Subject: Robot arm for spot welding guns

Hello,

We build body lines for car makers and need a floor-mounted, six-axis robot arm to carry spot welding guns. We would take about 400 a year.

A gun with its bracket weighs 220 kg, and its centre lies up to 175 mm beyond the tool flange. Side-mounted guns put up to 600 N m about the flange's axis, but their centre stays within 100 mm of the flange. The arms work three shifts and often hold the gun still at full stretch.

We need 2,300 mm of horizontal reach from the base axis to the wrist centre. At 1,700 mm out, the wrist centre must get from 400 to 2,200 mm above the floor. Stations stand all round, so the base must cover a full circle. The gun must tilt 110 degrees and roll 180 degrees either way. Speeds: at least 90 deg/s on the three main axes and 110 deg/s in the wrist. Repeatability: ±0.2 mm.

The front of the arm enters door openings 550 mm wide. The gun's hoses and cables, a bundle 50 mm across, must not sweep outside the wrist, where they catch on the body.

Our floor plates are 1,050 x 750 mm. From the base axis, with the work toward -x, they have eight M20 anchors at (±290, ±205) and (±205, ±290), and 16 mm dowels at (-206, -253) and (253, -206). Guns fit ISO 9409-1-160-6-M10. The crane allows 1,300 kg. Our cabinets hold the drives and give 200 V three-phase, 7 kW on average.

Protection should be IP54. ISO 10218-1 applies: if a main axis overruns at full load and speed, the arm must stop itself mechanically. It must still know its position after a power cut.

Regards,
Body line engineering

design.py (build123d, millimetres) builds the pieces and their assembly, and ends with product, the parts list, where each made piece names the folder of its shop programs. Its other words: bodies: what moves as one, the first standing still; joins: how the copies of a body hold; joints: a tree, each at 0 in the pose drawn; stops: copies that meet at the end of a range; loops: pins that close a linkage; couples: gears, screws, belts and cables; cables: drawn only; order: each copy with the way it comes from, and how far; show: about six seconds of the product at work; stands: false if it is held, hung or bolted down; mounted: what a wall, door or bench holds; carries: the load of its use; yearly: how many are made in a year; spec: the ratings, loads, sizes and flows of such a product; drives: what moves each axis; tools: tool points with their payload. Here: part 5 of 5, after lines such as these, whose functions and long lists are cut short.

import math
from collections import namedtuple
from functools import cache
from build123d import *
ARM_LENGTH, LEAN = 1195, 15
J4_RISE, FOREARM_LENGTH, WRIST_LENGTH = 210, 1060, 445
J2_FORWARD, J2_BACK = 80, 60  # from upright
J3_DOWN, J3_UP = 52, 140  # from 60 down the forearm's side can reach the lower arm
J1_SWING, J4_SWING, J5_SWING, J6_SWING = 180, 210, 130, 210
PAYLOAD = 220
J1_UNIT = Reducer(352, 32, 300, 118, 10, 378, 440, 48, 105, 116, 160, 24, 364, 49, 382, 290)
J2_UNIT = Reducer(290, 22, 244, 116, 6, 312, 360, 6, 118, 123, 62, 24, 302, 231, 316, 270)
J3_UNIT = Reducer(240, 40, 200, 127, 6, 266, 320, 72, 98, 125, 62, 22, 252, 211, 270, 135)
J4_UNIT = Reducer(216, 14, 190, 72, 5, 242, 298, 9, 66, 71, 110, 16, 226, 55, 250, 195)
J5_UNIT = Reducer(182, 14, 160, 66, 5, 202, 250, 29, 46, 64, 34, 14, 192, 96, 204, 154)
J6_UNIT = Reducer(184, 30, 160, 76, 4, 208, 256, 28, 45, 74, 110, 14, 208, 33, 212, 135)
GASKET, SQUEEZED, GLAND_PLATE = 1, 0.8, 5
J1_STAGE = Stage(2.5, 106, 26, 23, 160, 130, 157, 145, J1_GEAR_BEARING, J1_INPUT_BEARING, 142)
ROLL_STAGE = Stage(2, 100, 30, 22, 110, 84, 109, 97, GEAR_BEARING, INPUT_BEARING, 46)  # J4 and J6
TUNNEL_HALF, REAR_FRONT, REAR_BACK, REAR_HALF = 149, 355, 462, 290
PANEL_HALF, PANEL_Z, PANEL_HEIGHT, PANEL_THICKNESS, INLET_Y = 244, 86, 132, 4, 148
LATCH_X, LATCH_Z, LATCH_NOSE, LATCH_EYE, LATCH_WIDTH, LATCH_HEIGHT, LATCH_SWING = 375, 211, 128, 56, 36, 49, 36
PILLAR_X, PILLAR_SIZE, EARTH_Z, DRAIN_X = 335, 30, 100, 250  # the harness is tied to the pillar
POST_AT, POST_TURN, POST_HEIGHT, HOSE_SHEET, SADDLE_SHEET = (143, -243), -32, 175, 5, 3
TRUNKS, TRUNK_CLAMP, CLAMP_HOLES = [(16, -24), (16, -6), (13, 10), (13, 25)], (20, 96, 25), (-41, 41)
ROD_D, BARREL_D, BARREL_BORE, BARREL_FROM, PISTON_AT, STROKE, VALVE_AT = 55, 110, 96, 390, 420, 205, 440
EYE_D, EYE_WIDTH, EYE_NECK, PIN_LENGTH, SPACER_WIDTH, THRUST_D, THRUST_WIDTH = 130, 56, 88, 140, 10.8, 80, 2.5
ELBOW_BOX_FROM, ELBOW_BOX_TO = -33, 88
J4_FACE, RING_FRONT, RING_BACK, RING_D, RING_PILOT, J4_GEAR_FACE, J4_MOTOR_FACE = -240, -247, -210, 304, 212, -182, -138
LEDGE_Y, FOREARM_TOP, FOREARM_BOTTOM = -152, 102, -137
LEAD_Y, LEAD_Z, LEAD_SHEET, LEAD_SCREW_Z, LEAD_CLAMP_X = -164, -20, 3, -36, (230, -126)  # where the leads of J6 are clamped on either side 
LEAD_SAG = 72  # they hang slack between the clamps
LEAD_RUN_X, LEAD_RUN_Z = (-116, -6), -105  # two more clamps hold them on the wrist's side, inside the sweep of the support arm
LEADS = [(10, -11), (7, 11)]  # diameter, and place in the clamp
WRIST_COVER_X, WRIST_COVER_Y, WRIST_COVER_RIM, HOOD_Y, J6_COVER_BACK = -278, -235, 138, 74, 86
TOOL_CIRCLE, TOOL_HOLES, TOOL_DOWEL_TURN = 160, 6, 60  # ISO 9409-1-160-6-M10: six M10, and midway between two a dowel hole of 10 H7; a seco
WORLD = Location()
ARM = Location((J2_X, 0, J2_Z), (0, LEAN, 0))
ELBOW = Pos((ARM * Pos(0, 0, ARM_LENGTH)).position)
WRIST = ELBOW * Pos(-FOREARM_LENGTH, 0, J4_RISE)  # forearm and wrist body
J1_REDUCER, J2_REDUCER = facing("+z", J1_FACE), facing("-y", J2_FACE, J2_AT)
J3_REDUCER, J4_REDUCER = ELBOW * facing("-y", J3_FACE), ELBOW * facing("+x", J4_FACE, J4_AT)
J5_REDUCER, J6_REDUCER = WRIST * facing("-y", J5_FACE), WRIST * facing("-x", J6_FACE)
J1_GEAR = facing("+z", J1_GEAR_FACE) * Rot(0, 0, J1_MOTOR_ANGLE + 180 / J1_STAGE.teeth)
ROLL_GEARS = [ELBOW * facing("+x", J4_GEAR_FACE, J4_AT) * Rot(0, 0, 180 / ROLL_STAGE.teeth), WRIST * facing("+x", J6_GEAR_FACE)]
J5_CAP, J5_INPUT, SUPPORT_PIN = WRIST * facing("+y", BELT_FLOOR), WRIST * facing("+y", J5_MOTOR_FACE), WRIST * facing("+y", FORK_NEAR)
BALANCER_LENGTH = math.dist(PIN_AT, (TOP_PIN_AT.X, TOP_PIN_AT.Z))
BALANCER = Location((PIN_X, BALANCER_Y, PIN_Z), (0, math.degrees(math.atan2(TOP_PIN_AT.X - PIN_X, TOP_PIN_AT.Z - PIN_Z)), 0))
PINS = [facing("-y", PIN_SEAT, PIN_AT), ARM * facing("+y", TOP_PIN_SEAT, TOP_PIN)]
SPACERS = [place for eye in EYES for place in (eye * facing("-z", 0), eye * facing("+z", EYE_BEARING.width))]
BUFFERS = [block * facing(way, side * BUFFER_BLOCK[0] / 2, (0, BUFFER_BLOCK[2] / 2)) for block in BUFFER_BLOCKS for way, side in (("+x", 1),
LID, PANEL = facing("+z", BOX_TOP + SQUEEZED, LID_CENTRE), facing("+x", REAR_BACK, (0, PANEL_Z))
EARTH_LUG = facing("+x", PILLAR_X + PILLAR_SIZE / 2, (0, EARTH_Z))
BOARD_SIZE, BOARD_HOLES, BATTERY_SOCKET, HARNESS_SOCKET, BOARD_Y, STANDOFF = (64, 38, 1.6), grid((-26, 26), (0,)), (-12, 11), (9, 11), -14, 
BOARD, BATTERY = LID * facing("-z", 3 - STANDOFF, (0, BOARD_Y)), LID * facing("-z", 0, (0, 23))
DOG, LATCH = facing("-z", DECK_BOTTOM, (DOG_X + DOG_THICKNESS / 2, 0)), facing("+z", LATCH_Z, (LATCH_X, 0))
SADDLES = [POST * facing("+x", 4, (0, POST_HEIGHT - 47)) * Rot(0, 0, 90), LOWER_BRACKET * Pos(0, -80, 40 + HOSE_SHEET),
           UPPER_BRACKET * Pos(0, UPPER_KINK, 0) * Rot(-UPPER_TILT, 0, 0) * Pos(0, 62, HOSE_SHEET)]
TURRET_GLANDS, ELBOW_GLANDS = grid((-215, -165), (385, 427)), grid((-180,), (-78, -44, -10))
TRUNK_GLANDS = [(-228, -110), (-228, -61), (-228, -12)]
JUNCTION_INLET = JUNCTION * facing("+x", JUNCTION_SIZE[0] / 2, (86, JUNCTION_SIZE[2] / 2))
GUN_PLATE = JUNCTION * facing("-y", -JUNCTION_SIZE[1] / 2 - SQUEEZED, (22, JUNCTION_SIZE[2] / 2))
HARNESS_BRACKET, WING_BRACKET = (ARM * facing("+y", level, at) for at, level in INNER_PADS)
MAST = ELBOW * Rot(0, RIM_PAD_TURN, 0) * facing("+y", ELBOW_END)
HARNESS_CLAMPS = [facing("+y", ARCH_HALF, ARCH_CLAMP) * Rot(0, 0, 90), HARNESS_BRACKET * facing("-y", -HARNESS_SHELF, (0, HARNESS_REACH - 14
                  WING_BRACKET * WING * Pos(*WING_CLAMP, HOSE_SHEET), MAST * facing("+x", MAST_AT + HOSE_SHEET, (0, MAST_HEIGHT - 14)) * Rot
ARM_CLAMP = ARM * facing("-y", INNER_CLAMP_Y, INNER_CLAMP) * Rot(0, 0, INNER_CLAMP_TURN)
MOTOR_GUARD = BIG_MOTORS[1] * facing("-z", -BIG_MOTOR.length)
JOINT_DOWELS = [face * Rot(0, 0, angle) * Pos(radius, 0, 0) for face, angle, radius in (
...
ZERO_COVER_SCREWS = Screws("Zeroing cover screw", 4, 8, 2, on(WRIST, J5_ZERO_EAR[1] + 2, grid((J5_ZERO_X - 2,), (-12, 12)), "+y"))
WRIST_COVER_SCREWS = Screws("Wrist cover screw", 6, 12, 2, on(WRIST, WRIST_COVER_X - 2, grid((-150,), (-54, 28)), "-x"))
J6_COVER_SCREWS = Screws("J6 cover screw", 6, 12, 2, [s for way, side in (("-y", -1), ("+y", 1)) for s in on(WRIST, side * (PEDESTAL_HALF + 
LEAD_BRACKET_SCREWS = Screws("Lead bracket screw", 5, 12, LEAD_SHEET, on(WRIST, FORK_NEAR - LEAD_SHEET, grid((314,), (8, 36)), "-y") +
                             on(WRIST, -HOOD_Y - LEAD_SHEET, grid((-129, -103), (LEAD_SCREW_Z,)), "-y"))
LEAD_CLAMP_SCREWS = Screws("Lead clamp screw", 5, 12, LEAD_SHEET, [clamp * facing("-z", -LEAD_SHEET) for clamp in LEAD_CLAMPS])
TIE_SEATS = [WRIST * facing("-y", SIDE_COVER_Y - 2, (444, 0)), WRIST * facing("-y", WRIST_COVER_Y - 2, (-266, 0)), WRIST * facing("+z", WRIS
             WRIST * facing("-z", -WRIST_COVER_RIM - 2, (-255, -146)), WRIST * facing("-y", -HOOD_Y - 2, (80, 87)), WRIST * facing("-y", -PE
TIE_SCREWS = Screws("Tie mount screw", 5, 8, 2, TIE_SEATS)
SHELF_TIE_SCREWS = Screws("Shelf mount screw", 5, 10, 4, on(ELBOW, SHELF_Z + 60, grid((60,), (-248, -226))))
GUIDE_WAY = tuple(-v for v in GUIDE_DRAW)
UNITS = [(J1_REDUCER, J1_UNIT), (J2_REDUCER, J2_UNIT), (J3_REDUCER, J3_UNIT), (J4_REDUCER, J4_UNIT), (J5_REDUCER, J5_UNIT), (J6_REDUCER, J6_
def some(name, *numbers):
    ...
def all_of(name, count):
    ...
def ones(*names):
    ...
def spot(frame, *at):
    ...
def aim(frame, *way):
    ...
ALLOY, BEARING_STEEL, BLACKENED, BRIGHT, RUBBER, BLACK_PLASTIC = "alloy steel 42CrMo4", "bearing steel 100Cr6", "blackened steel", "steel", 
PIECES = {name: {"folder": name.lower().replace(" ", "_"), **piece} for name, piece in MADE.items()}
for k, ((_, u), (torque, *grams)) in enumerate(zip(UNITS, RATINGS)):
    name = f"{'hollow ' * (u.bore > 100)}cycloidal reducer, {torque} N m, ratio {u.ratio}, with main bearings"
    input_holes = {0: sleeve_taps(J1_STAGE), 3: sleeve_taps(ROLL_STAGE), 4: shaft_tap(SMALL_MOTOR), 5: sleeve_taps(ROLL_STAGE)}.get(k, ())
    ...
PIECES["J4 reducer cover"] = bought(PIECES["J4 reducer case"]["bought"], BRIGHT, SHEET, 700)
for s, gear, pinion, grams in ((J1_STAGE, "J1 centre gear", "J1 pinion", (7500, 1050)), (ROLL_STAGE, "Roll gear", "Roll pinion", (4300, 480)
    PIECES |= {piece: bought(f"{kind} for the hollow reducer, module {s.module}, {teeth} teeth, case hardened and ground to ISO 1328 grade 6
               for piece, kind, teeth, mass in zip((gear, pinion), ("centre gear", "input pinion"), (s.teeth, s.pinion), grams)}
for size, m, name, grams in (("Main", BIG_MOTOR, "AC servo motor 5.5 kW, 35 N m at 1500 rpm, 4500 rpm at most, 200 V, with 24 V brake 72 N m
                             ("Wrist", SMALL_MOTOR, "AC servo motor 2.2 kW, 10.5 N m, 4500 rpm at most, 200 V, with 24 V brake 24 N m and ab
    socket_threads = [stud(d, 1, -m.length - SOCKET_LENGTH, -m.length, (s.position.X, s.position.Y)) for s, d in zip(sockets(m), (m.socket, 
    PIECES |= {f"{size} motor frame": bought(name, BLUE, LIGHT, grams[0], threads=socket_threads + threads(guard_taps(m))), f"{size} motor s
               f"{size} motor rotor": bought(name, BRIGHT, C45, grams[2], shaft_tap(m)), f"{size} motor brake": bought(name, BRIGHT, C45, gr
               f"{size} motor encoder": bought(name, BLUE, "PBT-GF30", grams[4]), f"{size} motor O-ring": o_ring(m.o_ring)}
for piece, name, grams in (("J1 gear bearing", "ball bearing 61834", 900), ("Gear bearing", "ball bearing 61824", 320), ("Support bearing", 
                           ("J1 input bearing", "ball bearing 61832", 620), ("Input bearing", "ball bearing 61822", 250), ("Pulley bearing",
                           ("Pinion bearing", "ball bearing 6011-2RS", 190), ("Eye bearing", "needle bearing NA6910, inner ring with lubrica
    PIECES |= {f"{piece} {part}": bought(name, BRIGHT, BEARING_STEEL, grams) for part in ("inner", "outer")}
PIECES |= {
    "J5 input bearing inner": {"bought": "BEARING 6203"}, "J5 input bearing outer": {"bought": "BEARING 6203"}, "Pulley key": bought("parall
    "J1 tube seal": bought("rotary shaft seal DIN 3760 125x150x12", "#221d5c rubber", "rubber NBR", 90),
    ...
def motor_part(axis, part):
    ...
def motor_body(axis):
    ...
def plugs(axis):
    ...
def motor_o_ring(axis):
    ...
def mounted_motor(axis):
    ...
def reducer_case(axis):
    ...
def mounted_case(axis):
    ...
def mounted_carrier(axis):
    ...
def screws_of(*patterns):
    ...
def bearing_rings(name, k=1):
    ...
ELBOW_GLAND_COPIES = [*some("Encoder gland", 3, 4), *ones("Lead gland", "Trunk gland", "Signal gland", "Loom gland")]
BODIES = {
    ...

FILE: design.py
    "elbow": [*ones("Elbow housing", "J4 ring", "Elbow gasket", "Elbow gland plate", "J4 motor cover", "Hose shelf", "Shelf hose bracket", "Junction bracket", "Junction box",
                    "Junction gasket", "Junction lid", "Gun gasket", "Gun gland plate", "Gun socket shell", "Gun socket insert", "Elbow harness block", "Gear bearing outer", "Tube seal"),
              *ones("Input bearing outer", "Elbow harness bracket"), "Harness clamp-4", *HARNESS_CLAMP_SCREWS.copies[6:], *ELBOW_GLAND_COPIES, "Signal gland-2", *some("Grease plug", 7, 8), *some("Tie mount", 7, 8),
              *mounted_case(3), *mounted_carrier(4), *mounted_motor(3), *mounted_motor(4), *ELBOW_BLOCK_SCREWS.copies,
              *screws_of(J3_CASE, J4_RING_SCREWS, J4_CARRIER, ELBOW_PLATE_SCREWS, SHELF_SCREWS, HOSE_BRACKET_SCREWS, JUNCTION_FOOT_SCREWS, JUNCTION_SCREWS, JUNCTION_LID_SCREWS,
                         GUN_PLATE_SCREWS, J4_COVER_SCREWS, SHELF_TIE_SCREWS, MAST_SCREWS)],
    "J3 rotor": [motor_part(3, "rotor"), "J3 reducer input-1", INPUT_SCREWS.copies[1]],
    "J4 gear": ones("Roll gear", "J4 reducer input", "Gear bearing inner", "Input bearing inner") + GEAR_SCREWS[1].copies,
    "J4 rotor": [motor_part(4, "rotor"), *ones("Roll pinion", "Holding plate"), SHAFT_SCREWS.copies[0]],
    "forearm": [*ones("Forearm", "J4 cable tube", "Hose guide", "Guide clamp ring", "Forearm side cover", "Belt cover", "J5 motor plate", "Support arm", "Support pin", "Support bearing inner",
                      "J4 reducer cover", "J5 input cap", "Pulley bearing outer", "Pulley seal", "J5 belt", "Tie mount", "Forearm harness block", "Forearm lead bracket", "Lead clamp", "Zeroing cover"),
                *all_of("Support dowel", 2), *some("Joint dowel", 3, 6), *all_of("Forearm washer", 16), *all_of("Motor plate washer", 4), *some("Grease plug", 9, 10, 11), *mounted_case(4), *mounted_case(5), *mounted_motor(5),
                *FOREARM_BLOCK_SCREWS.copies, TIE_SCREWS.copies[0], *LEAD_BRACKET_SCREWS.copies[:2], LEAD_CLAMP_SCREWS.copies[0],
                *screws_of(FOREARM_BOLTS, J5_CASE, J4_TUBE_SCREWS, CAP_SCREWS, SUPPORT_SCREWS, SUPPORT_PIN_SCREWS, BELT_COVER_SCREWS, SIDE_COVER_SCREWS, GUIDE_SCREWS, SLIDE_SCREWS, TENSION_SCREW,
                           ZERO_COVER_SCREWS)],
    "J5 input": [*ones("J5 reducer input", "Driven pulley", "Pulley key", "Pulley bearing inner", "J5 input bearing inner"), "Holding plate-4", SHAFT_SCREWS.copies[3]],
    "J5 rotor": [motor_part(5, "rotor"), "Drive pulley-1", "Holding plate-2", SHAFT_SCREWS.copies[1]],
    "wrist": [*ones("Wrist body", "Support bearing outer", "Wrist side cover", "Wrist hood", "J6 motor cover", "Wrist lead bracket", "J5 input bearing outer"),
              "Gear bearing outer-2", "Tube seal-2", *some("Lead clamp", 2, 3, 4), "Joint dowel-4",
              *some("Grease plug", 12, 13), *some("Tie mount", 2, 3, 4, 5, 6), *mounted_carrier(5), *mounted_case(6), *mounted_motor(6),
              *TIE_SCREWS.copies[1:], *LEAD_BRACKET_SCREWS.copies[2:], *LEAD_CLAMP_SCREWS.copies[1:], *BLANKING_SCREWS.copies[:3],
              *screws_of(J5_CARRIER, J6_CASE, HOOD_SCREWS, WRIST_COVER_SCREWS, J6_COVER_SCREWS)],
    "J6 gear": ["Roll gear-2", "J6 reducer input-1", "Gear bearing inner-2", "Input bearing inner-2", *GEAR_SCREWS[2].copies],
    "J6 rotor": [motor_part(6, "rotor"), "Roll pinion-2", "Holding plate-3", SHAFT_SCREWS.copies[2]],
    "flange": ones("Tool flange", "J6 cable tube") + mounted_carrier(6) + SPOOL_SCREWS.copies + ["Joint dowel-5", "Input bearing outer-2"]}

PRESSED = [
    ("J1 gear bearing inner-1", "J1 centre gear-1"), ("Pinion bearing inner-1", "J1 pinion-1"), ("J1 tube seal-1", "Turret-1"), ("Turret dowel-1", "J1 reducer carrier-1"),
    *zip(all_of("Joint dowel", 6), ones("J2 reducer carrier", "J3 reducer carrier", "J4 reducer case", "J5 reducer carrier", "J6 reducer carrier", "J5 reducer case")),
    *zip(["J1 input bearing inner-1", *all_of("Input bearing inner", 2)], ones("J1 reducer input", "J4 reducer input", "J6 reducer input")), *zip(all_of("Stop sleeve", 2), all_of("Stop pin", 2)),
    *zip(all_of("Stop dowel", 3), ones("Turret", "Lower arm", "Lower arm")),
    *[(part, eye) for k, eye in ((1, "Balancer eye-1"), (2, "Balancer barrel-1")) for part in (f"Eye bearing outer-{k}", *some("Eye seal", 2 * k - 1, 2 * k))],
    *[pair for k, housing in ((1, "Elbow housing-1"), (2, "Wrist body-1")) for pair in ((f"Gear bearing inner-{k}", f"Roll gear-{k}"), (f"Tube seal-{k}", housing))],
    ("Support bearing outer-1", "Wrist body-1"), *[(part, "J5 reducer input-1") for part in ones("Pulley bearing inner", "J5 input bearing inner", "Driven pulley")],
    ("Pulley seal-1", "J5 input cap-1"), ("J6 cable tube-1", "Tool flange-1"), *[(dowel, "Forearm-1") for dowel in all_of("Support dowel", 2)],
    *[(standoff, "Battery lid-1") for standoff in all_of("Board standoff", 2)]]

# ---------------------------------------------------------------- joints and drives
X, Y, Z = [1, 0, 0], [0, 1, 0], [0, 0, 1]


def hinge(name, fixed, moves, frame, axis, *limits):
    return {"name": name, "type": "hinge", "on": fixed, "moves": moves, "at": spot(frame, 0, 0, 0), "axis": axis, **({"range": list(limits)} if limits else {})}


JOINTS = [
    hinge("J1", "base", "turret", J1_REDUCER, Z, -J1_SWING, J1_SWING), hinge("J2", "turret", "lower arm", J2_REDUCER, Y, -J2_FORWARD - LEAN, J2_BACK - LEAN),
    hinge("J3", "lower arm", "elbow", J3_REDUCER, Y, -J3_DOWN, J3_UP), hinge("J4", "elbow", "forearm", J4_REDUCER, X, -J4_SWING, J4_SWING),
    hinge("J5", "forearm", "wrist", J5_REDUCER, Y, -J5_SWING, J5_SWING), hinge("J6", "wrist", "flange", J6_REDUCER, X, -J6_SWING, J6_SWING),
    *[hinge(f"J{k + 1} rotor", body, f"J{k + 1} rotor", MOTORS[k][0], axis) for k, (body, axis) in enumerate((("turret", Z), ("turret", Y), ("elbow", Y), ("elbow", X), ("forearm", Y), ("wrist", X)))],
    hinge("J1 gear", "turret", "J1 gear", J1_GEAR, Z), hinge("J4 gear", "elbow", "J4 gear", ROLL_GEARS[0], X),
    hinge("J5 input", "forearm", "J5 input", J5_INPUT, Y), hinge("J6 gear", "wrist", "J6 gear", ROLL_GEARS[1], X),
    hinge("balancer pivot", "turret", "balancer rod", BALANCER, Y),
    {"name": "balancer stroke", "type": "slide", "on": "balancer rod", "moves": "balancer barrel", "at": spot(BALANCER, 0, 0, PISTON_AT), "axis": aim(BALANCER, 0, 0, 1), "range": [-STROKE, 6]},
    hinge("swing stop", "base", "swing stop", LATCH, Z, -LATCH_SWING, LATCH_SWING)]


def reduced(follows, axis, ratio, output="carrier"):
    return {"follows": follows, "drive": f"J{axis}", "ratio": ratio, "between": ones(f"J{axis} reducer input", f"J{axis} reducer {output}"), "unit": True}


def geared(axis, s, pinion, gear):
    return {"follows": f"J{axis} rotor", "drive": f"J{axis} gear", "ratio": -s.teeth / s.pinion, "between": [pinion, gear]}


COUPLES = [
    reduced("J1 gear", 1, J1_UNIT.ratio), geared(1, J1_STAGE, "J1 pinion-1", "J1 centre gear-1"), reduced("J2 rotor", 2, J2_UNIT.ratio), reduced("J3 rotor", 3, J3_UNIT.ratio),
    reduced("J4 gear", 4, -J4_UNIT.ratio, "cover"), geared(4, ROLL_STAGE, "Roll pinion-1", "Roll gear-1"),
    reduced("J5 input", 5, J5_UNIT.ratio), {"follows": "J5 rotor", "drive": "J5 input", "between": ["Drive pulley-1", "Driven pulley-1"], "belt": "J5 belt-1"},
    reduced("J6 gear", 6, J6_UNIT.ratio), geared(6, ROLL_STAGE, "Roll pinion-2", "Roll gear-2")]
# With the payload's centre 175 beyond the flange, J3 holds 5,350 at most, J4 1,480 and J5 1,500.
DRIVES = [{"joint": f"J{k + 1}", "by": [motor_part(k + 1, "stator"), motor_part(k + 1, "rotor")], "rated": rated, "peak": peak, "speed": speed, "brake": True}
          for k, (rated, peak, speed) in enumerate(((3100, 7800, 115), (6400, 13400, 105), (5500, 12000, 113), (1500, 3700, 140), (1600, 4000, 133), (780, 1960, 200)))]


# ---------------------------------------------------------------- order of assembly
def put(copies, frame, travel, *way):
    """They come along their frame's z, or another of its ways."""
    return {"put": [copies] if isinstance(copies, str) else list(copies), "from": aim(frame, *(way or (0, 0, 1))), "travel": travel}


def screw_in(s, first=0, last=None):
    """One step for each direction that the screws of a pattern come from."""
    ways = {}
    for copy, place in list(zip(s.copies, s.seats))[first:last]:
        ways.setdefault(tuple(aim(place, 0, 0, 1)), []).append(copy)
    return [{"put": copies, "from": list(way), "travel": s.length + 2} for way, copies in ways.items()]


def from_the_side(s, travel, washers=()):
    """Screws round J4 or J6, or their washers, that are brought in toward the axis before they are driven."""
    return [{"put": [copy], "path": [[-s.length - 1, 0, 0], [travel * v for v in aim(WORLD, 0, *spot(WRIST.inverse() * place, 0, 0, 0)[1:])]]} for copy, place in zip(washers or s.copies, s.seats)]


def each(name, places, travel, first=1):
    return [put(f"{name}-{first + k}", place, travel) for k, place in enumerate(places)]


def group(name, *inner):
    return {"group": name, "steps": flat(inner)}


def flat(steps_and_lists):
    return [step for item in steps_and_lists for step in (item if isinstance(item, list) else [item])]


def start(*copies):
    return {"put": list(copies)}


def reducer(axis, travel, *way):
    """It takes its dowel and its two O-rings, and goes in."""
    place, u = UNITS[axis - 1]
    dowel = put(f"Joint dowel-{axis - 1}", JOINT_DOWELS[axis - 2], 20) if axis > 1 else put("Turret dowel-1", WORLD, 22)
    return [group(f"J{axis} reducer", start(*reducer_case(axis), f"J{axis} reducer carrier-1"), dowel, [put("Joint dowel-6", JOINT_DOWELS[5], 20)] * (axis == 5),
                  put(f"J{axis} carrier O-ring-1", place, 5), put(f"J{axis} case O-ring-1", place, u.length - u.flange_to + 12, *DOWN)),
            put(f"@J{axis} reducer", WORLD, travel, *way)]


def motor(axis):
    return motor_body(axis) + [motor_part(axis, "rotor")]


def motor_with(axis, wheel, holding_plate, screw):
    place = MOTORS[axis - 1][0]
    return group(f"J{axis} motor", start(*motor(axis)), put(motor_o_ring(axis), place, 60), put(wheel, place, 60), [put(holding_plate, place, 20)] if holding_plate else [], screw)


def plug_in(axis):
    return [put(plug, places[axis - 1], 16) for plug, places in zip(plugs(axis), (POWER_PLUGS, ENCODER_PLUGS))]


def roll_gear(axis, k):
    place = ROLL_GEARS[k - 1]
    return group(f"J{axis} gear", start(f"J{axis} reducer input-1"), put(bearing_rings("Input bearing", k), place, 80, *DOWN),
                 put(f"Roll gear-{k}", place, 10), screw_in(GEAR_SCREWS[k]), put(bearing_rings("Gear bearing", k), place, 20))


def grease_plugs(*numbers):
    return [put(f"Grease plug-{k}", PORTS[k - 1][0], 12) for k in numbers]


def with_mounts(name, screws, *numbers):
    """A cover, with the tie mounts that sit inside it."""
    first = 1 + len(TIE_SEATS) * (screws is not TIE_SCREWS)
    return group(name.lower(), start(f"{name}-1"), *[[put(f"Tie mount-{k}", screws.seats[k - first], 6, 0, 0, -1), *screw_in(screws, k - first, k - first + 1)] for k in numbers])


def lead_holder(bracket, k):
    return [put(bracket, WORLD, 20, *NEAR), *screw_in(LEAD_BRACKET_SCREWS, 2 * k - 2, 2 * k), put(f"Lead clamp-{k}", WORLD, 50), *screw_in(LEAD_CLAMP_SCREWS, k - 1, k)]


NEAR, FAR, FRONT, REAR, DOWN = (0, -1, 0), (0, 1, 0), (-1, 0, 0), (1, 0, 0), (0, 0, -1)
ORDER = flat([
    # base and J1
    start("Base-1"), put(all_of("Lifting eye", 4), WORLD, 34), put("J1 cable tube-1", WORLD, 50), screw_in(J1_TUBE_SCREWS),
    put("Swing stop-1", WORLD, 40), put("Swing stop pivot-1", WORLD, 100),
    put(all_of("Stop pin", 2), WORLD, 100), screw_in(STOP_PIN_SCREWS), put(all_of("Stop sleeve", 2), WORLD, 55), screw_in(BLANKING_SCREWS, 3), reducer(1, 200), screw_in(J1_CASE),
    group("J1 gear", start("J1 reducer input-1"), put(bearing_rings("J1 input bearing"), WORLD, 110, *DOWN),
          put("J1 centre gear-1", WORLD, 10), screw_in(GEAR_SCREWS[0]), put(bearing_rings("J1 gear bearing"), WORLD, 26)), put("@J1 gear", WORLD, 185),
    group("turret", start("Turret-1"), put("Stop dowel-1", DOG, 22), put("Stop dog-1", DOG, 22), screw_in(DOG_SCREWS), put("J1 tube seal-1", WORLD, 75, *DOWN)), put("@turret", WORLD, 160),
    put(all_of("Turret washer", len(TURRET_BOLTS.seats)), WORLD, 130), screw_in(TURRET_BOLTS), grease_plugs(1, 2, 3),
    group("J1 pinion", start("J1 pinion-1"), put(bearing_rings("Pinion bearing"), WORLD, 80)),
    motor_with(1, "@J1 pinion", "Large holding plate-1", screw_in(J1_SHAFT_SCREW)), put("@J1 motor", WORLD, 156), screw_in(MOTOR_SCREWS[0]),
    # J2, balancer and lower arm
    group("lower arm", start("Lower arm-1"), grease_plugs(4, 5, 6), put(some("Stop dowel", 2, 3), WORLD, 22, *FAR), put(all_of("Buffer block", 2), WORLD, 22, *FAR), screw_in(BUFFER_SCREWS), each("Buffer", BUFFERS, 9),
          {"put": ["Inner harness clamp-1"], "path": [[0, -70, 0], [620 * v for v in aim(ARM, -0.1, 0, -1)]]}, screw_in(ARM_CLAMP_SCREWS),  # it comes up the arm's mouth
          group("balancer", start(*ones("Balancer eye", "Balancer rod", "Balancer barrel")), *[put(bearing_rings("Eye bearing", k), WORLD, 64, *NEAR) for k in (1, 2)],
                each("Eye seal", SPACERS, 10), each("Eye spacer", SPACERS, 14)),
          put("@balancer", BALANCER, 900, *DOWN), put("Upper balancer pin-1", PINS[1], PIN_LENGTH + 40), screw_in(PIN_SCREWS[1]), reducer(2, 20, *FAR), screw_in(J2_CARRIER)),
    # the arm comes in leaning back, and swings the balancer's eye into its fork
    {"put": ["@lower arm"], "turn": {"at": spot(J2_REDUCER, 0, 0, 0), "axis": Y, "angle": 35}, "from": list(NEAR), "travel": 400}, screw_in(J2_CASE),
    put("Lower balancer pin-1", PINS[0], PIN_LENGTH + 16), screw_in(PIN_SCREWS[0]),
    each("Grease nipple", PINS, 10),
    put("J2 motor adapter-1", WORLD, 180, *FAR), screw_in(ADAPTER_SCREWS),
    motor_with(2, "J2 reducer input-1", None, screw_in(INPUT_SCREWS, 0, 1)), put("@J2 motor", WORLD, 280, *FAR), screw_in(MOTOR_SCREWS[1]),
    # elbow with J3 and J4
    group("elbow", start("Elbow housing-1"), reducer(3, 110, *NEAR), screw_in(J3_CASE),
          put("Tube seal-1", WORLD, 100, *FRONT), roll_gear(4, 1), put("@J4 gear", WORLD, 100, *FRONT), put("J4 ring-1", WORLD, 110, *FRONT), screw_in(J4_RING_SCREWS),
          reducer(4, 80, *FRONT), screw_in(J4_CARRIER), put("J4 reducer cover-1", WORLD, 10, *FRONT), grease_plugs(7, 8),
          motor_with(4, "Roll pinion-1", "Holding plate-1", screw_in(SHAFT_SCREWS, 0, 1)), put("@J4 motor", WORLD, 70, *REAR), screw_in(MOTOR_SCREWS[3]),
          motor_with(3, "J3 reducer input-1", None, screw_in(INPUT_SCREWS, 1, 2)), put("@J3 motor", WORLD, 170, *FAR), screw_in(MOTOR_SCREWS[2])),
    put("@elbow", WORLD, 90, *FAR), screw_in(HEAD_OUTER), screw_in(HEAD_INNER),
    # wrist with J6, forearm with J5
    group("wrist", start("Wrist body-1"), put("Tube seal-2", WORLD, 120, *FRONT), roll_gear(6, 2), put("@J6 gear", WORLD, 110, *FRONT), reducer(6, 80, *FRONT), screw_in(J6_CASE),
          motor_with(6, "Roll pinion-2", "Holding plate-3", screw_in(SHAFT_SCREWS, 2, 3)), put("@J6 motor", WORLD, 70, *REAR), screw_in(MOTOR_SCREWS[5]), plug_in(6), grease_plugs(12, 13), screw_in(BLANKING_SCREWS, 0, 3),
          group("flange", start("Tool flange-1"), put("J6 cable tube-1", WORLD, 16, *REAR)), put("@flange", WORLD, 175, *FRONT),
          from_the_side(SPOOL_SCREWS, 30),
          put(bearing_rings("Support bearing"), WORLD, 22, *NEAR),
          with_mounts("J6 motor cover", TIE_SCREWS, 6), put("@j6 motor cover", WORLD, 85, *DOWN), screw_in(J6_COVER_SCREWS),
          with_mounts("Wrist hood", TIE_SCREWS, 5), put("@wrist hood", WORLD, 125), screw_in(HOOD_SCREWS)),
    group("forearm", start("Forearm-1"), grease_plugs(9, 10, 11), put("J4 cable tube-1", WORLD, 45, *REAR), screw_in(J4_TUBE_SCREWS),
          put("J5 motor plate-1", WORLD, 62, *FAR), put(all_of("Motor plate washer", 4), WORLD, 50, *FAR), screw_in(SLIDE_SCREWS), screw_in(TENSION_SCREW),
          put(motor(5), WORLD, 300, *NEAR), screw_in(MOTOR_SCREWS[4]),  # its flange passes where the hose guide will lie; to change the motor, the guide is drawn forward along the hoses
          put("Hose guide-1", WORLD, 100, *GUIDE_WAY), put("Guide clamp ring-1", WORLD, 40, *GUIDE_WAY), screw_in(GUIDE_SCREWS), reducer(5, 30, *NEAR), screw_in(J5_CASE),
          put("@wrist", WORLD, 250, *NEAR), screw_in(J5_CARRIER),
          group("J5 input", start("J5 reducer input-1"), put(bearing_rings("J5 input bearing"), WORLD, 16, *NEAR), put(bearing_rings("Pulley bearing"), WORLD, 50, *FAR)), put("@J5 input", WORLD, 120, *FAR),
          group("J5 cap", start("J5 input cap-1"), put("Pulley seal-1", WORLD, 24, *NEAR)), put("@J5 cap", WORLD, 62, *FAR), screw_in(CAP_SCREWS), put("Pulley key-1", WORLD, 10, *REAR),
          put(ones("Drive pulley", "Driven pulley"), WORLD, 45, *FAR),
          put(some("Holding plate", 2, 4), WORLD, 16, *FAR), screw_in(SHAFT_SCREWS, 1, 2), screw_in(SHAFT_SCREWS, 3, 4),
          {"put": ["J5 belt-1"], "in_place": "wound"},  # it is endless: it goes on with the drive pulley, and the tension screw draws it tight before the plate is locked
          put("Belt cover-1", WORLD, 10, *FAR), screw_in(BELT_COVER_SCREWS), put("Zeroing cover-1", WORLD, 35, *FAR), screw_in(ZERO_COVER_SCREWS), put(all_of("Support dowel", 2), WORLD, 16, *NEAR),
          group("support arm", start("Support arm-1"), put("Support pin-1", WORLD, 12, *FAR), screw_in(SUPPORT_PIN_SCREWS)), put("@support arm", WORLD, 26, *NEAR), screw_in(SUPPORT_SCREWS),
          plug_in(5), put("Forearm harness block-1", WORLD, 45, *NEAR), screw_in(FOREARM_BLOCK_SCREWS)),
    put("@forearm", WORLD, 215, *FRONT), from_the_side(FOREARM_BOLTS, 90, all_of("Forearm washer", 16)), from_the_side(FOREARM_BOLTS, 90),
    # harness ends, covers and brackets
    lead_holder("Forearm lead bracket-1", 1),
    group("wrist lead bracket", start("Wrist lead bracket-1"), put(some("Lead clamp", 3, 4), WORLD, 10, *NEAR), screw_in(LEAD_CLAMP_SCREWS, 2)), lead_holder("@wrist lead bracket", 2),
    with_mounts("Forearm side cover", TIE_SCREWS, 1), put("@forearm side cover", WORLD, 90, *NEAR), screw_in(SIDE_COVER_SCREWS),
    with_mounts("Wrist side cover", TIE_SCREWS, 2, 3, 4), put("@wrist side cover", WORLD, 90, *NEAR), screw_in(WRIST_COVER_SCREWS),
    put("Elbow harness block-1", WORLD, 115, *FAR), screw_in(ELBOW_BLOCK_SCREWS), put("Elbow gasket-1", WORLD, 10, *FAR), put("Elbow gland plate-1", WORLD, 10, *FAR), screw_in(ELBOW_PLATE_SCREWS),
    put(ELBOW_GLAND_COPIES, WORLD, 12, *FAR), *[plug_in(axis) for axis in (1, 2, 3, 4)],
    put("J2 motor guard-1", MOTOR_GUARD, 50), screw_in(GUARD_SCREWS),
    put(ones("Harness bracket", "Upper harness bracket"), HARNESS_BRACKET, 20), screw_in(HARNESS_BRACKET_SCREWS), put("Elbow harness bracket-1", MAST, 20), screw_in(MAST_SCREWS),
    each("Harness clamp", HARNESS_CLAMPS, 30), screw_in(HARNESS_CLAMP_SCREWS),
    put("J4 motor cover-1", WORLD, 60), screw_in(J4_COVER_SCREWS), put("Hose shelf-1", WORLD, 30, *NEAR), screw_in(SHELF_SCREWS),
    with_mounts("Shelf hose bracket", SHELF_TIE_SCREWS, 7, 8), put("@shelf hose bracket", WORLD, 20), screw_in(HOSE_BRACKET_SCREWS),
    put("Junction bracket-1", WORLD, 20), screw_in(JUNCTION_FOOT_SCREWS), put("Junction box-1", WORLD, 80), screw_in(JUNCTION_SCREWS),
    put("Signal gland-2", JUNCTION_INLET, 12), put("Gun gasket-1", GUN_PLATE, 10), put("Gun gland plate-1", GUN_PLATE, 10), screw_in(GUN_PLATE_SCREWS), put(ones("Gun socket shell", "Gun socket insert"), GUN_PLATE, 12),
    put("Junction gasket-1", WORLD, 10), put("Junction lid-1", WORLD, 10), screw_in(JUNCTION_LID_SCREWS),
    put(ones("Lower hose bracket", "Upper hose bracket"), WORLD, 30, *NEAR), screw_in(BRACKET_SCREWS), put("Hose post-1", WORLD, 10), put(POST_SCREWS.copies, WORLD, POST_HEIGHT + 20),
    each("Hose saddle", SADDLES, 10), screw_in(SADDLE_SCREWS),
    put("Turret gland plate-1", WORLD, 10, *FAR), screw_in(TURRET_PLATE_SCREWS), put(all_of("Cable gland", 2) + all_of("Encoder gland", 2), WORLD, 12, *FAR),
    put("Earth lug-1", EARTH_LUG, 125), screw_in(EARTH_SCREW), put("Connector panel-1", PANEL, 10), screw_in(PANEL_SCREWS), put(["Main power inlet-1", *all_of("Harness inlet", 2)], PANEL, 20), screw_in(INLET_SCREWS),

    put("Battery gasket-1", WORLD, 10), group("battery lid", start("Battery lid-1"), put(all_of("Board standoff", 2), WORLD, 14), put("Encoder backup board-1", BOARD, 10), screw_in(BOARD_SCREWS),
          put("Encoder battery-1", BATTERY, 10), screw_in(BATTERY_SCREWS)), put("@battery lid", WORLD, 30), screw_in(LID_SCREWS),
    put("Front cover-1", WORLD, 20), screw_in(FRONT_SCREWS)])

# ---------------------------------------------------------------- cables
# The cabinet holds the drivers and the stop circuit; its three leads plug into the base's inlets.
#   Drive rail, J1 to J3: 200 V three-phase from three of the cabinet's servo drivers, 34 A rated and 70 A peak, through the main power inlet.
#     Its six modules: five of 2 x 70 A for the nine phases, one of 12 x 10 A for the brakes. Each cable has three phases of 6 mm2, for 90 C, the earth core and the brake's pair.
#   Drive rail, J4 to J6: 200 V three-phase from the other three drivers, 11 A rated and 28 A peak, through harness inlet 1: three modules of 3 x 40 A, and one of 12 x 10 A for the brakes.
#     Each motor has three phases of 1.5 mm2, for 90 C, the earth core and the brake's pair. A lead of 6 mm2 earths the base.
#   Brake rail: 24 V from the cabinet's brake outputs, 1.2 A for each main and 0.8 A for each wrist brake, through the same two inlets.
#   Encoder rail: 5 V, 0.15 A each, with a serial pair to each driver's feedback input, through harness inlet 2.
#   Backup rail: 3.6 V, 0.1 mA each, from the battery through the backup board's diodes to harness inlet 2, and from there in each encoder cable.
#   J1 and J2 have cables of their own from the inlets. Four trunks go up the arm: the power of J3, unbroken to its plug; the wrist's power and the encoders of J3 to J6,
#     both to the elbow's block; and the gun's. From the block run the cables of J4, J3's encoder cable and the wrist loom, which passes the J4 tube to the forearm's block;
#     from that run the cables of J5 and J6.
#   Gun rail: 24 V, 2 A and the gun's signals from the cabinet's inputs and outputs, through harness inlet 2 and a trunk of their own to the junction box's socket.
#   The two-channel stop buttons open the cabinet's contactors ahead of all six drivers and drop the brake rail, which closes every brake.
# The trunks cross J2 and J3 in free loops between two clamps each: 890 or more across J2, whose clamps stand 650 apart at full lean, and 960 or more across J3,
# whose clamps stand 620 apart at most. Across J5 the leads of J6 have 385 for a span of 356.
# The harness is also tied to the base's pillar; those ties, and the plugs at blocks and inlets, are not drawn
def cable(d, *runs, finish=RUBBER, sweep=5):
    """Runs are (body, frame, corner, corner, ...); the corners are rounded, over so many diameters at most."""
    corners = [(body, Vector(spot(frame, *at))) for body, frame, *places in runs for at in places]
    through = []
    for k, ((body, a), (next_body, b)) in enumerate(zip(corners, corners[1:])):
        way, first, last = (b - a).normalized(), k == 0, k == len(corners) - 2
        blend = min(sweep * d, (b - a).length / (1 if first or last else 2))
        stations = [(body, a + way * blend * (not first)), (next_body, b - way * blend * (not last))]
        through += [[name, spot(WORLD, *at), aim(WORLD, *way)] for name, at in stations[:1 + ((stations[1][1] - stations[0][1]).length > 2)]]
    return {"d": d, "finish": finish, "through": through}


def into_plug(body, axis, kind, straight):
    return body, (POWER_PLUGS, ENCODER_PLUGS)[kind][axis - 1], (0, 0, 26 + straight), (0, 0, 26)


def up_the_tube(inlet_y, passing, z, at):
    """passing: y and z where it goes between the pillar and the boss of a stop pin."""
    return "base", WORLD, (INLET_X, inlet_y, PANEL_Z), (427, inlet_y, PANEL_Z), (PILLAR_X, *passing), (at[0] + 160, at[1], z), (*at, z)


def through_pedestal(at, y, gland, out):
    x, z = TURRET_GLANDS[gland]
    return "turret", WORLD, (*at, max(z, 412)), (x, y, z), (x, out, z)


def from_elbow_block(at, out):
    return "elbow", ELBOW, (at[0], ELBOW_BOX_FROM + 38, at[1]), (at[0], out, at[1])


def to_elbow_block(at, out):
    return *from_elbow_block(at, out)[:2], *from_elbow_block(at, out)[:1:-1]


def clamped(k, *xs, sag=0):
    """Corners in line with the two clamps that one of J6's leads hangs between, or so far below them."""
    d, y = LEADS[k]
    return [(x, LEAD_Y + y, LEAD_Z + d / 2 - sag) for x in xs]


def along_wrist(k, front, rear):
    """That lead turns in ahead of the support arm's sweep, and runs back through the two clamps on the wrist's side."""
    d, across = LEADS[k]
    y, z = -HOOD_Y - LEAD_SHEET - d / 2, LEAD_RUN_Z + across
    return "wrist", WRIST, *clamped(k, -50, front), (front, y, LEAD_Z + d / 2), (front, y, z), (rear, y, z)


def trunk(k, inlet_y, passing, z, at, turn, *runs):
    """From its inlet up the J1 tube, and from clamp to clamp: round J2, up the arm's inner wall, out of its upper window, round J3; then it turns off along the runs."""
    (d, y), (arch, low, high, mast), half = TRUNKS[k], HARNESS_CLAMPS, TRUNK_CLAMP[0] / 2
    line = lambda body, clamp, *xs: (body, clamp, *[(x, y, d / 2) for x in xs])
    side_by_side = lambda body, frame, rows: (body, frame, *[Vector(corner) + Vector(spread) * y for corner, spread in rows])
    spans = [cable(d, up_the_tube(inlet_y, passing, z, at), ("turret", WORLD, (*at, 420)), line("turret", arch, 233, half)),
             cable(d, line("turret", arch, -half, -150), side_by_side("turret", WORLD, J2_LOOP), line("lower arm", low, 116 - y, half), sweep=10),
             cable(d, line("lower arm", low, -half, -74), line("lower arm", ARM_CLAMP, -20, -half)),
             cable(d, line("lower arm", ARM_CLAMP, half, 51), side_by_side("lower arm", ARM, ARM_CURL), line("lower arm", high, -116, -half)),
             cable(d, line("lower arm", high, half, 289), side_by_side("lower arm", ARM, J3_LOOP[:1]), side_by_side("elbow", ELBOW, J3_LOOP[1:]), line("elbow", mast, 111, half), sweep=12),
             cable(d, line("elbow", mast, -half, -turn), *runs)]
    return spans[0] | {"through": [station for span in spans for station in span["through"]]}


# Corners, and how the four trunks spread there.
J2_LOOP = [((257, 100, 915), (-0.5, 3.7, 1.8)), ((162, 97, 1182), (-1.7, 0, 2.3))]
ARM_CURL = [((144, -238, 682), (-1.1, 0.5, -0.6)), ((87, -208, 786), (-0.2, 0.4, -1))]
J3_LOOP = [((447, 335, 917), (1.5, -0.8, -0.7)), ((215, 479, -248), (1.7, 0.5, 0.9))]
INLET_X, BLOCK_TOP = REAR_BACK + PANEL_THICKNESS - 14, FOREARM_BOTTOM + 38
CABLES = [
    cable(16, up_the_tube(38, (32, 116), 98, (41, 8)), through_pedestal((41, 8), 75, 0, 352), ("turret", WORLD, (182, 370, 608), (186, 340, 780)), into_plug("turret", 1, 0, 79)),
    cable(7, up_the_tube(-106, (-45, 114), 139, (36, 24)), through_pedestal((36, 24), 74, 2, 307), ("turret", WORLD, (89, 299, 657), (95, 277, 731)), into_plug("turret", 1, 1, 31)),
    cable(16, up_the_tube(16, (33, 86), 81, (-6, -2)), through_pedestal((-6, -2), 85, 1, 422), into_plug("turret", 2, 0, 84)),
    cable(7, up_the_tube(-118, (-43, 94), 141, (0, 43)), through_pedestal((0, 43), 70, 3, 381), into_plug("turret", 2, 1, 50)),
    trunk(0, -26, (-33, 86), 96, (42, -10), 85, ("elbow", ELBOW, (-40, 177, -219), (-99, 328, -195)), into_plug("elbow", 3, 0, 79)),
    trunk(1, 112, (57, 45), 81, (25, -24), 92, ("elbow", ELBOW, (-11, 171, -253), (-165, 240, -160)), to_elbow_block(TRUNK_GLANDS[0], 194)),
    trunk(2, -134, (-80, 53), 126, (12, -40), 80, ("elbow", ELBOW, (-21, 152, -201), (-142, 214, -116)), to_elbow_block(TRUNK_GLANDS[1], 185)),
    trunk(3, -152, (-107, 55), 111, (-3, -46), 56, ("elbow", ELBOW, (184, 178, -14), (193, 135, 69), (135, -2, 275)), ("elbow", JUNCTION_INLET, (0, 0, 100), (0, 0, -54)), ("elbow", GUN_PLATE, (0, 0, GLAND_PLATE + 10))),
    cable(7, from_elbow_block(ELBOW_GLANDS[0], 280), into_plug("elbow", 3, 1, 40)),
    cable(10, from_elbow_block(ELBOW_GLANDS[1], 164), ("elbow", ELBOW, (-91, 216, 49), (122, 236, 109)), into_plug("elbow", 4, 0, 50)),
    cable(7, from_elbow_block(ELBOW_GLANDS[2], 186), ("elbow", ELBOW, (-104, 202, 87), (127, 193, 130)), into_plug("elbow", 4, 1, 45)),
    cable(16, from_elbow_block(TRUNK_GLANDS[2], 200), ("elbow", ELBOW, (-118, 213, 107), (160, 122, 137), (133, 0, J4_RISE), (0, 0, J4_RISE), (J4_FACE, 0, J4_RISE)),
          ("forearm", WRIST, (620, 0, 0), (545, -36, -56), (450, -52, -106), (450, -112, -109))),
    cable(10, ("forearm", WRIST, (450, -132, BLOCK_TOP)), into_plug("forearm", 5, 0, 68)), cable(7, ("forearm", WRIST, (422, -124, BLOCK_TOP)), into_plug("forearm", 5, 1, 60)),
    cable(10, ("forearm", WRIST, (404, -138, BLOCK_TOP), (404, -138, -58), *clamped(0, 384, 170), *clamped(0, 52, sag=LEAD_SAG)), along_wrist(0, -178, 66), into_plug("wrist", 6, 0, 41), sweep=4),
    cable(7, ("forearm", WRIST, (388, -124, BLOCK_TOP), (388, -124, -50), *clamped(1, 376, 170), *clamped(1, 52, sag=LEAD_SAG)), along_wrist(1, -163, 56), into_plug("wrist", 6, 1, 31), sweep=4),
    cable(3, ("base", BATTERY, (-12, 0, 20), (-12, 0, 36)), ("base", BOARD, (*BATTERY_SOCKET, 28), (*BATTERY_SOCKET, BOARD_SIZE[2]))),
    cable(5, ("base", BOARD, (*HARNESS_SOCKET, BOARD_SIZE[2]), (*HARNESS_SOCKET, 62)), ("base", WORLD, (416, -190, PANEL_Z), (INLET_X, -190, PANEL_Z))),
    cable(5, ("base", WORLD, (INLET_X, -8, 73), (408, -8, 73), (392, -4, 40)), ("base", EARTH_LUG, (0, -60, 3.2), (0, -19, 3.2)), finish="#9acd32 plastic")]

product = {
    "name": "Six-axis heavy payload robot arm", "yearly": 400, "pieces": PIECES, "bodies": BODIES, "joins": [[a, b, "press"] for a, b in PRESSED], "joints": JOINTS,
    "stops": [{"joint": "swing stop", "at": side * LATCH_SWING, "between": ["Swing stop-1", sleeve]} for side, sleeve in zip((-1, 1), all_of("Stop sleeve", 2))],
    "loops": [{"between": ["balancer barrel", "lower arm"], "at": spot(BALANCER, 0, 0, BALANCER_LENGTH), "axis": Y}],
    "couples": COUPLES, "drives": DRIVES,
    "tools": [{"on": "Tool flange-1", "at": spot(WRIST, -WRIST_LENGTH, 0, 0), "payload_kg": PAYLOAD}], "carries": [{"on": ["Tool flange-1"], "newtons": round(PAYLOAD * 9.81, -1)}],
    "cables": CABLES, "order": ORDER,
    "show": [{"move": {"J1": 55, "J2": -45, "J3": 20, "J5": -55}, "seconds": 1.3}, {"move": {"J1": 30, "J2": -58, "J3": 36, "J4": 40, "J5": -70, "J6": -110}, "seconds": 1},
             {"move": {"J1": 0, "J2": -62, "J3": 46, "J4": 0, "J5": -76, "J6": 0}, "seconds": 0.9}, {"move": {"J1": -35, "J2": -40, "J3": 34, "J4": -90, "J5": 60, "J6": 120}, "seconds": 1.4},
             {"move": {"J1": 0, "J2": 0, "J3": 0, "J4": 0, "J5": 0, "J6": 0}, "seconds": 1.4}],
    "stands": False, "mounted": ["Base-1"],
    # IP 54 is intended for gear rooms, motors, plugs and the two boxes on the elbow, and is to be tested; the cable ways and the base are open and drain
    "spec": {"grams": 1100000, "volts": 200, "watts": 7000, "ip": 54, "mates": [["Tool flange-1", f"PCD {TOOL_CIRCLE}"]]}}
